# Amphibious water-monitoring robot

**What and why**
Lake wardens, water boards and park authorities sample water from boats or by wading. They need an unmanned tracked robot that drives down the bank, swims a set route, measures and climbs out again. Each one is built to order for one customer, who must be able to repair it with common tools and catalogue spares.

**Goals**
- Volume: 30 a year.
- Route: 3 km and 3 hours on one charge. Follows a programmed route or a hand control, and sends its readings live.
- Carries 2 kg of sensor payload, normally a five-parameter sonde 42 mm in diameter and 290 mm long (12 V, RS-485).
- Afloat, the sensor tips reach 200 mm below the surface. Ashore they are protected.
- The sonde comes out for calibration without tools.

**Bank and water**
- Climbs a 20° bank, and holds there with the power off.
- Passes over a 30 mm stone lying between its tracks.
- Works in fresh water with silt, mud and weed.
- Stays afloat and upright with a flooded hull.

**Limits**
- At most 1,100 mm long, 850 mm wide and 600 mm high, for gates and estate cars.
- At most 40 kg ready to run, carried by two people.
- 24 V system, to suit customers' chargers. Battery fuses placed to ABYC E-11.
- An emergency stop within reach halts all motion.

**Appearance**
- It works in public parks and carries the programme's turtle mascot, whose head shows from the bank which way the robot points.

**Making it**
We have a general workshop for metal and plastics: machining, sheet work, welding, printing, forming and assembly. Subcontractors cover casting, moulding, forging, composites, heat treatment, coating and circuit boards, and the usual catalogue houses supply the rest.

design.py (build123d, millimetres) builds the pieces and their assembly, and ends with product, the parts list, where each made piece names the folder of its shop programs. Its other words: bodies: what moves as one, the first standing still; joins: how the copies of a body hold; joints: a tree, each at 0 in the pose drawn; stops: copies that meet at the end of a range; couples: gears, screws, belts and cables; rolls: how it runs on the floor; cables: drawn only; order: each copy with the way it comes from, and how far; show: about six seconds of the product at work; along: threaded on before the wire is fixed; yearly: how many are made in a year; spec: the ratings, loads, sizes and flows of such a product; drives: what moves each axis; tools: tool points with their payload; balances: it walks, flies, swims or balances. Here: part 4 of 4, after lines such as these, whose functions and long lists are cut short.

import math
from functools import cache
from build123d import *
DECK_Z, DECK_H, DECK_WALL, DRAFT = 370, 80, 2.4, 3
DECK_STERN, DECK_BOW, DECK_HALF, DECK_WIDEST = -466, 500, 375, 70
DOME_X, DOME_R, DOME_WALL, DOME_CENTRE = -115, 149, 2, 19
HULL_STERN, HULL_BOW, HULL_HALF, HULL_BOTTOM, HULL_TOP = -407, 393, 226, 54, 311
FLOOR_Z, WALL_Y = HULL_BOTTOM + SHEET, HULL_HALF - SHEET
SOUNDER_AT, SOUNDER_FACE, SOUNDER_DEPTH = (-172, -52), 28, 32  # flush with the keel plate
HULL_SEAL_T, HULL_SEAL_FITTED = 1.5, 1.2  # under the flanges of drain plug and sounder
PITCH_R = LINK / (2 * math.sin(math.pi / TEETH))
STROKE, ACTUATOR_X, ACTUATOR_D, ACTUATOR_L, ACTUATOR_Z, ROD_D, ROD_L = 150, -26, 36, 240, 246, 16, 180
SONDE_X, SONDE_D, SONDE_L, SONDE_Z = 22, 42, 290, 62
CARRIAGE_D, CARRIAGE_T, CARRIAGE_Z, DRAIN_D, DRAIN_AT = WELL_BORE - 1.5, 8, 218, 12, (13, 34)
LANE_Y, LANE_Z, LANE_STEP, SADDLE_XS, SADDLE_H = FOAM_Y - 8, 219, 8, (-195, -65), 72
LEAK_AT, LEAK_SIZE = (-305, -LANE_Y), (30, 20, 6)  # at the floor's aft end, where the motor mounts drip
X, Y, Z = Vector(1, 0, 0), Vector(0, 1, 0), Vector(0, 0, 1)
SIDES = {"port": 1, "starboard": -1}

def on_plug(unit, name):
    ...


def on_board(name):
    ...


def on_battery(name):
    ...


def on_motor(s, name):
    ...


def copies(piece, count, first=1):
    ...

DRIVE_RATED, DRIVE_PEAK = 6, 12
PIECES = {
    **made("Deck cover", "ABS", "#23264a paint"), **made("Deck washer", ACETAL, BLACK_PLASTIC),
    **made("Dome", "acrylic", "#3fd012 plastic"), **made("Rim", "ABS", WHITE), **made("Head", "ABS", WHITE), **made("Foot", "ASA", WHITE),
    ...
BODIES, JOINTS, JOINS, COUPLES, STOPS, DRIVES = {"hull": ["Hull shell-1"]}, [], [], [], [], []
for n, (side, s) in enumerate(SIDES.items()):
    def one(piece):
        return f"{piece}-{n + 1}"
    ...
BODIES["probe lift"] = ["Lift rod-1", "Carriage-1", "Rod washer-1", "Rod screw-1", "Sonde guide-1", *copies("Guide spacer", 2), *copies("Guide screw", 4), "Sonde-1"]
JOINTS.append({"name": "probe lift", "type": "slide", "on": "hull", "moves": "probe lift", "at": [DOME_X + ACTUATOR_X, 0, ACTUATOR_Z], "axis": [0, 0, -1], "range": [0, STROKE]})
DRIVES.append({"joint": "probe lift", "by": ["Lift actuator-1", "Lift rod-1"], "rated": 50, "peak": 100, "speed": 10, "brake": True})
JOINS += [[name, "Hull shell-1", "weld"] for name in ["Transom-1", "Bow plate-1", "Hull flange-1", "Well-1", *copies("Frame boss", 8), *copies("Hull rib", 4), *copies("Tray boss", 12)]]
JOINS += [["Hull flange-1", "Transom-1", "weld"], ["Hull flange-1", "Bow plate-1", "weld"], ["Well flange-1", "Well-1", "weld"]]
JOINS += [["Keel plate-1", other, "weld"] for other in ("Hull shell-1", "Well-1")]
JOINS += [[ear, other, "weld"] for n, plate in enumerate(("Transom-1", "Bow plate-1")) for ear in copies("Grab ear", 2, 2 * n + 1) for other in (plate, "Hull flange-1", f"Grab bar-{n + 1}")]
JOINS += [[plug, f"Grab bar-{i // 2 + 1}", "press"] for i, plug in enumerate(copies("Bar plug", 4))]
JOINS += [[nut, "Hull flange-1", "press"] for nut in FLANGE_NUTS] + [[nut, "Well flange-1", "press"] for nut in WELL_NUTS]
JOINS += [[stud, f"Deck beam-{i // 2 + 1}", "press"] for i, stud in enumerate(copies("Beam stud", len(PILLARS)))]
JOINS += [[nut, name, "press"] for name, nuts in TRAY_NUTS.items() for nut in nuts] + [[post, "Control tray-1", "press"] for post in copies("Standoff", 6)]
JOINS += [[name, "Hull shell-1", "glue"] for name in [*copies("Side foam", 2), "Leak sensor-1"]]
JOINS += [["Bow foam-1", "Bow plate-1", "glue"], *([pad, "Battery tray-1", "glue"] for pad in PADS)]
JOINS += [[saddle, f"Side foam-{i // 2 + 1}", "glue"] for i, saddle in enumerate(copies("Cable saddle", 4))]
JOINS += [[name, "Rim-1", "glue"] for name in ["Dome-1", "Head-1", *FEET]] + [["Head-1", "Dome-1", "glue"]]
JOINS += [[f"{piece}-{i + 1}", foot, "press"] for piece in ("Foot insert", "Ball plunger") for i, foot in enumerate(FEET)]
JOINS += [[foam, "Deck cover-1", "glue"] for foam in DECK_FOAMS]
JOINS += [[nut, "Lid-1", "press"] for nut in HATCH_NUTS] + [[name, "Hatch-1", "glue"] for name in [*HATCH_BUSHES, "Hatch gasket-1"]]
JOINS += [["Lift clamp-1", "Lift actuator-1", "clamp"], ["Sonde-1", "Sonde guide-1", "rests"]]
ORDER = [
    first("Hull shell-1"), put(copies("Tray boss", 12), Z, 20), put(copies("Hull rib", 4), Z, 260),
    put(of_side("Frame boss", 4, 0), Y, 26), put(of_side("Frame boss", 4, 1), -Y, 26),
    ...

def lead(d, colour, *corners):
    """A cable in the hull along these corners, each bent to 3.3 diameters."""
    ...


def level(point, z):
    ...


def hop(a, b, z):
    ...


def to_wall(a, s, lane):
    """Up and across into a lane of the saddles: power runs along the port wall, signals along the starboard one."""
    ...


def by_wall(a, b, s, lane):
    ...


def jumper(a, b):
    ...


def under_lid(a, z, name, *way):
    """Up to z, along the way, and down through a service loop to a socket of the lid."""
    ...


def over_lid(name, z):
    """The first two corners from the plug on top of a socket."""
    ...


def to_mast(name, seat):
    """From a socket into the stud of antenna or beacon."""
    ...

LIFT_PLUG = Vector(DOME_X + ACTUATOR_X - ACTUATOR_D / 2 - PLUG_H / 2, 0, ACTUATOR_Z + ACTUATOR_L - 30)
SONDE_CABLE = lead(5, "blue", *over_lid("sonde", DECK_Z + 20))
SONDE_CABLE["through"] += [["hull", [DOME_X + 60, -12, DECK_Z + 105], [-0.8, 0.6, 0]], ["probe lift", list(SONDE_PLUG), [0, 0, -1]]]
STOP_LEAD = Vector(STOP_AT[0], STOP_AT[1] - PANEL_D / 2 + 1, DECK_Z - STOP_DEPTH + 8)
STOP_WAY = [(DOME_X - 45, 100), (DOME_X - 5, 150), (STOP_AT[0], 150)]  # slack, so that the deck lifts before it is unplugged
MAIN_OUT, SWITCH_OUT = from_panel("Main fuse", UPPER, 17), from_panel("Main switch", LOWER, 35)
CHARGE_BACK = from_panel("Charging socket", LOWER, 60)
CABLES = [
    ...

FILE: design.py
    lead(4.5, "red", MAIN_OUT[0], *hop(MAIN_OUT[1], Vector(MAIN_OUT[1].X, LANE_Y, LANE_Z), 299), *to_wall(on_plug("Contactor", "in"), 1, 0)[::-1]),
    lead(4.5, "red", *hop(on_plug("Contactor", "out"), on_plug("Motor driver", "plus"), 172)),
    lead(4.5, "black", *by_wall(on_battery("minus"), on_plug("Motor driver", "minus"), 1, -1)),
    lead(3, "red", *jumper("Charge fuse", "Charging socket")),
    lead(3, "black", *CHARGE_BACK, Vector(on_battery("charge minus").X, *tuple(CHARGE_BACK[1])[1:]), level(on_battery("charge minus"), CHARGE_BACK[1].Z), on_battery("charge minus")),
    lead(2.5, "red", *jumper("Control fuse", "Main switch")),
    lead(2.5, "red", *SWITCH_OUT, Vector(SWITCH_OUT[1].X, LANE_Y, LANE_Z + 4 * LANE_STEP), *to_wall(on_board("supply"), 1, 4)[::-1]),
    lead(2.5, "black", *by_wall(on_plug("Motor driver", "return"), on_board("supply") + X * 4, 1, -4)),
    *[lead(8, "black", *hop(on_plug("Motor driver", side), on_motor(s, "power"), 264)) for side, s in SIDES.items()],
    *[lead(4, "grey", *by_wall(on_motor(s, "encoder"), on_board(f"{side} encoder"), -1, 1 + s)) for side, s in SIDES.items()],
    *[lead(4, "yellow", *by_wall(on_motor(s, "brake"), on_board(f"{side} brake"), 1, 2 + s)) for side, s in SIDES.items()],
    lead(4, "yellow", *by_wall(on_board("coil"), on_plug("Contactor", "coil"), -1, -2)),
    lead(4, "grey", *by_wall(on_board("driver"), on_plug("Motor driver", "signal"), -1, -1)),
    lead(4, "grey", *by_wall(on_board("receiver"), on_plug("Receiver", "signal"), -1, -3)),
    lead(3, "white", *to_wall(on_board("leak"), -1, -4), Vector(*LEAK_AT, LANE_Z - 4 * LANE_STEP), Vector(*LEAK_AT, FLOOR_Z + LEAK_SIZE[2])),
    lead(4, "blue", *by_wall(on_board("sounder"), Vector(*SOUNDER_AT, HULL_BOTTOM - HULL_SEAL_FITTED + SOUNDER_DEPTH), -1, 1)),
    lead(4, "grey", *hop(on_board("computer"), on_plug("Computer", "board"), 147)),
    lead(3.5, "black", *hop(on_plug("Computer", "modem"), on_plug("Modem", "usb"), 147)),
    lead(3.5, "black", *hop(on_plug("Computer", "imu"), on_plug("Inertial unit", "usb"), 157)),
    lead(3, "black", *under_lid(on_plug("Receiver", "aerial"), 289, "aerial", (-215, -90))),
    lead(5, "black", *under_lid(on_plug("Modem", "antenna"), 274, "antenna", (-85, 91))), lead(5, "black", *to_mast("antenna", 0)),
    lead(5, "black", *under_lid(on_board("beacon"), 279, "beacon", (on_board("beacon").X, -88), (-85, -88))), lead(5, "black", *to_mast("beacon", 1)),
    lead(5, "black", *under_lid(on_board("lift"), 269, "lift", (on_board("lift").X, -68), (-160, -68))), lead(5, "black", *over_lid("lift", LIFT_PLUG.Z), LIFT_PLUG),
    lead(5, "blue", *under_lid(on_board("sonde"), 274, "sonde", (0, 45))), SONDE_CABLE,
    lead(4, "yellow", *under_lid(on_board("stop"), 289, "stop", (-48, on_board("stop").Y), (-48, 70), (-155, 70))),
    lead(4, "yellow", *over_lid("stop", DECK_Z + 10), level(STOP_WAY[0], DECK_Z + 10), *(level(p, STOP_LEAD.Z) for p in STOP_WAY), STOP_LEAD),
]

RUN = 500
RUN_TURN = math.degrees(RUN / PITCH_R)

product = {
    "name": "Amphibious tracked water-monitoring robot",
    "yearly": 30,
    "pieces": PIECES,
    "bodies": BODIES,
    "joins": JOINS,
    "joints": JOINTS,
    "stops": STOPS,
    "couples": COUPLES,
    "drives": DRIVES,
    "tools": [{"on": "Carriage-1", "at": [DOME_X + SONDE_X, 0, CARRIAGE_Z], "payload_kg": 2}],
    "balances": True,  # it swims, and lowers the sonde only afloat; on land it stands on its tracks without power
    "rolls": {"along": [1, 0, 0], "wheels": []},  # it runs on its two tracks and steers by their difference; no wheel touches the ground
    "cables": CABLES,
    "order": ORDER,
    "show": [
        {"move": {"roll": RUN, "port drive": RUN_TURN, "starboard drive": RUN_TURN}, "seconds": 2},
        {"move": {"probe lift": STROKE}, "seconds": 1.2},
        {"move": {"probe lift": 0}, "seconds": 1.2},
        {"move": {"roll": 0, "port drive": 0, "starboard drive": 0}, "seconds": 2}],
    "spec": {"grams": 30000, "size": [None, 2 * DECK_HALF, DECK_Z + DOME_CENTRE + DOME_R], "volts": 24, "watts": 140, "run_hours": 3,
             "loads": [*({"joint": f"{side} drive", "newton_metres": DRIVE_PEAK} for side in SIDES),
                       *({"on": bar, "newtons": 340, "way": [0, 0, 1]} for bar in copies("Grab bar", 2))]},
}
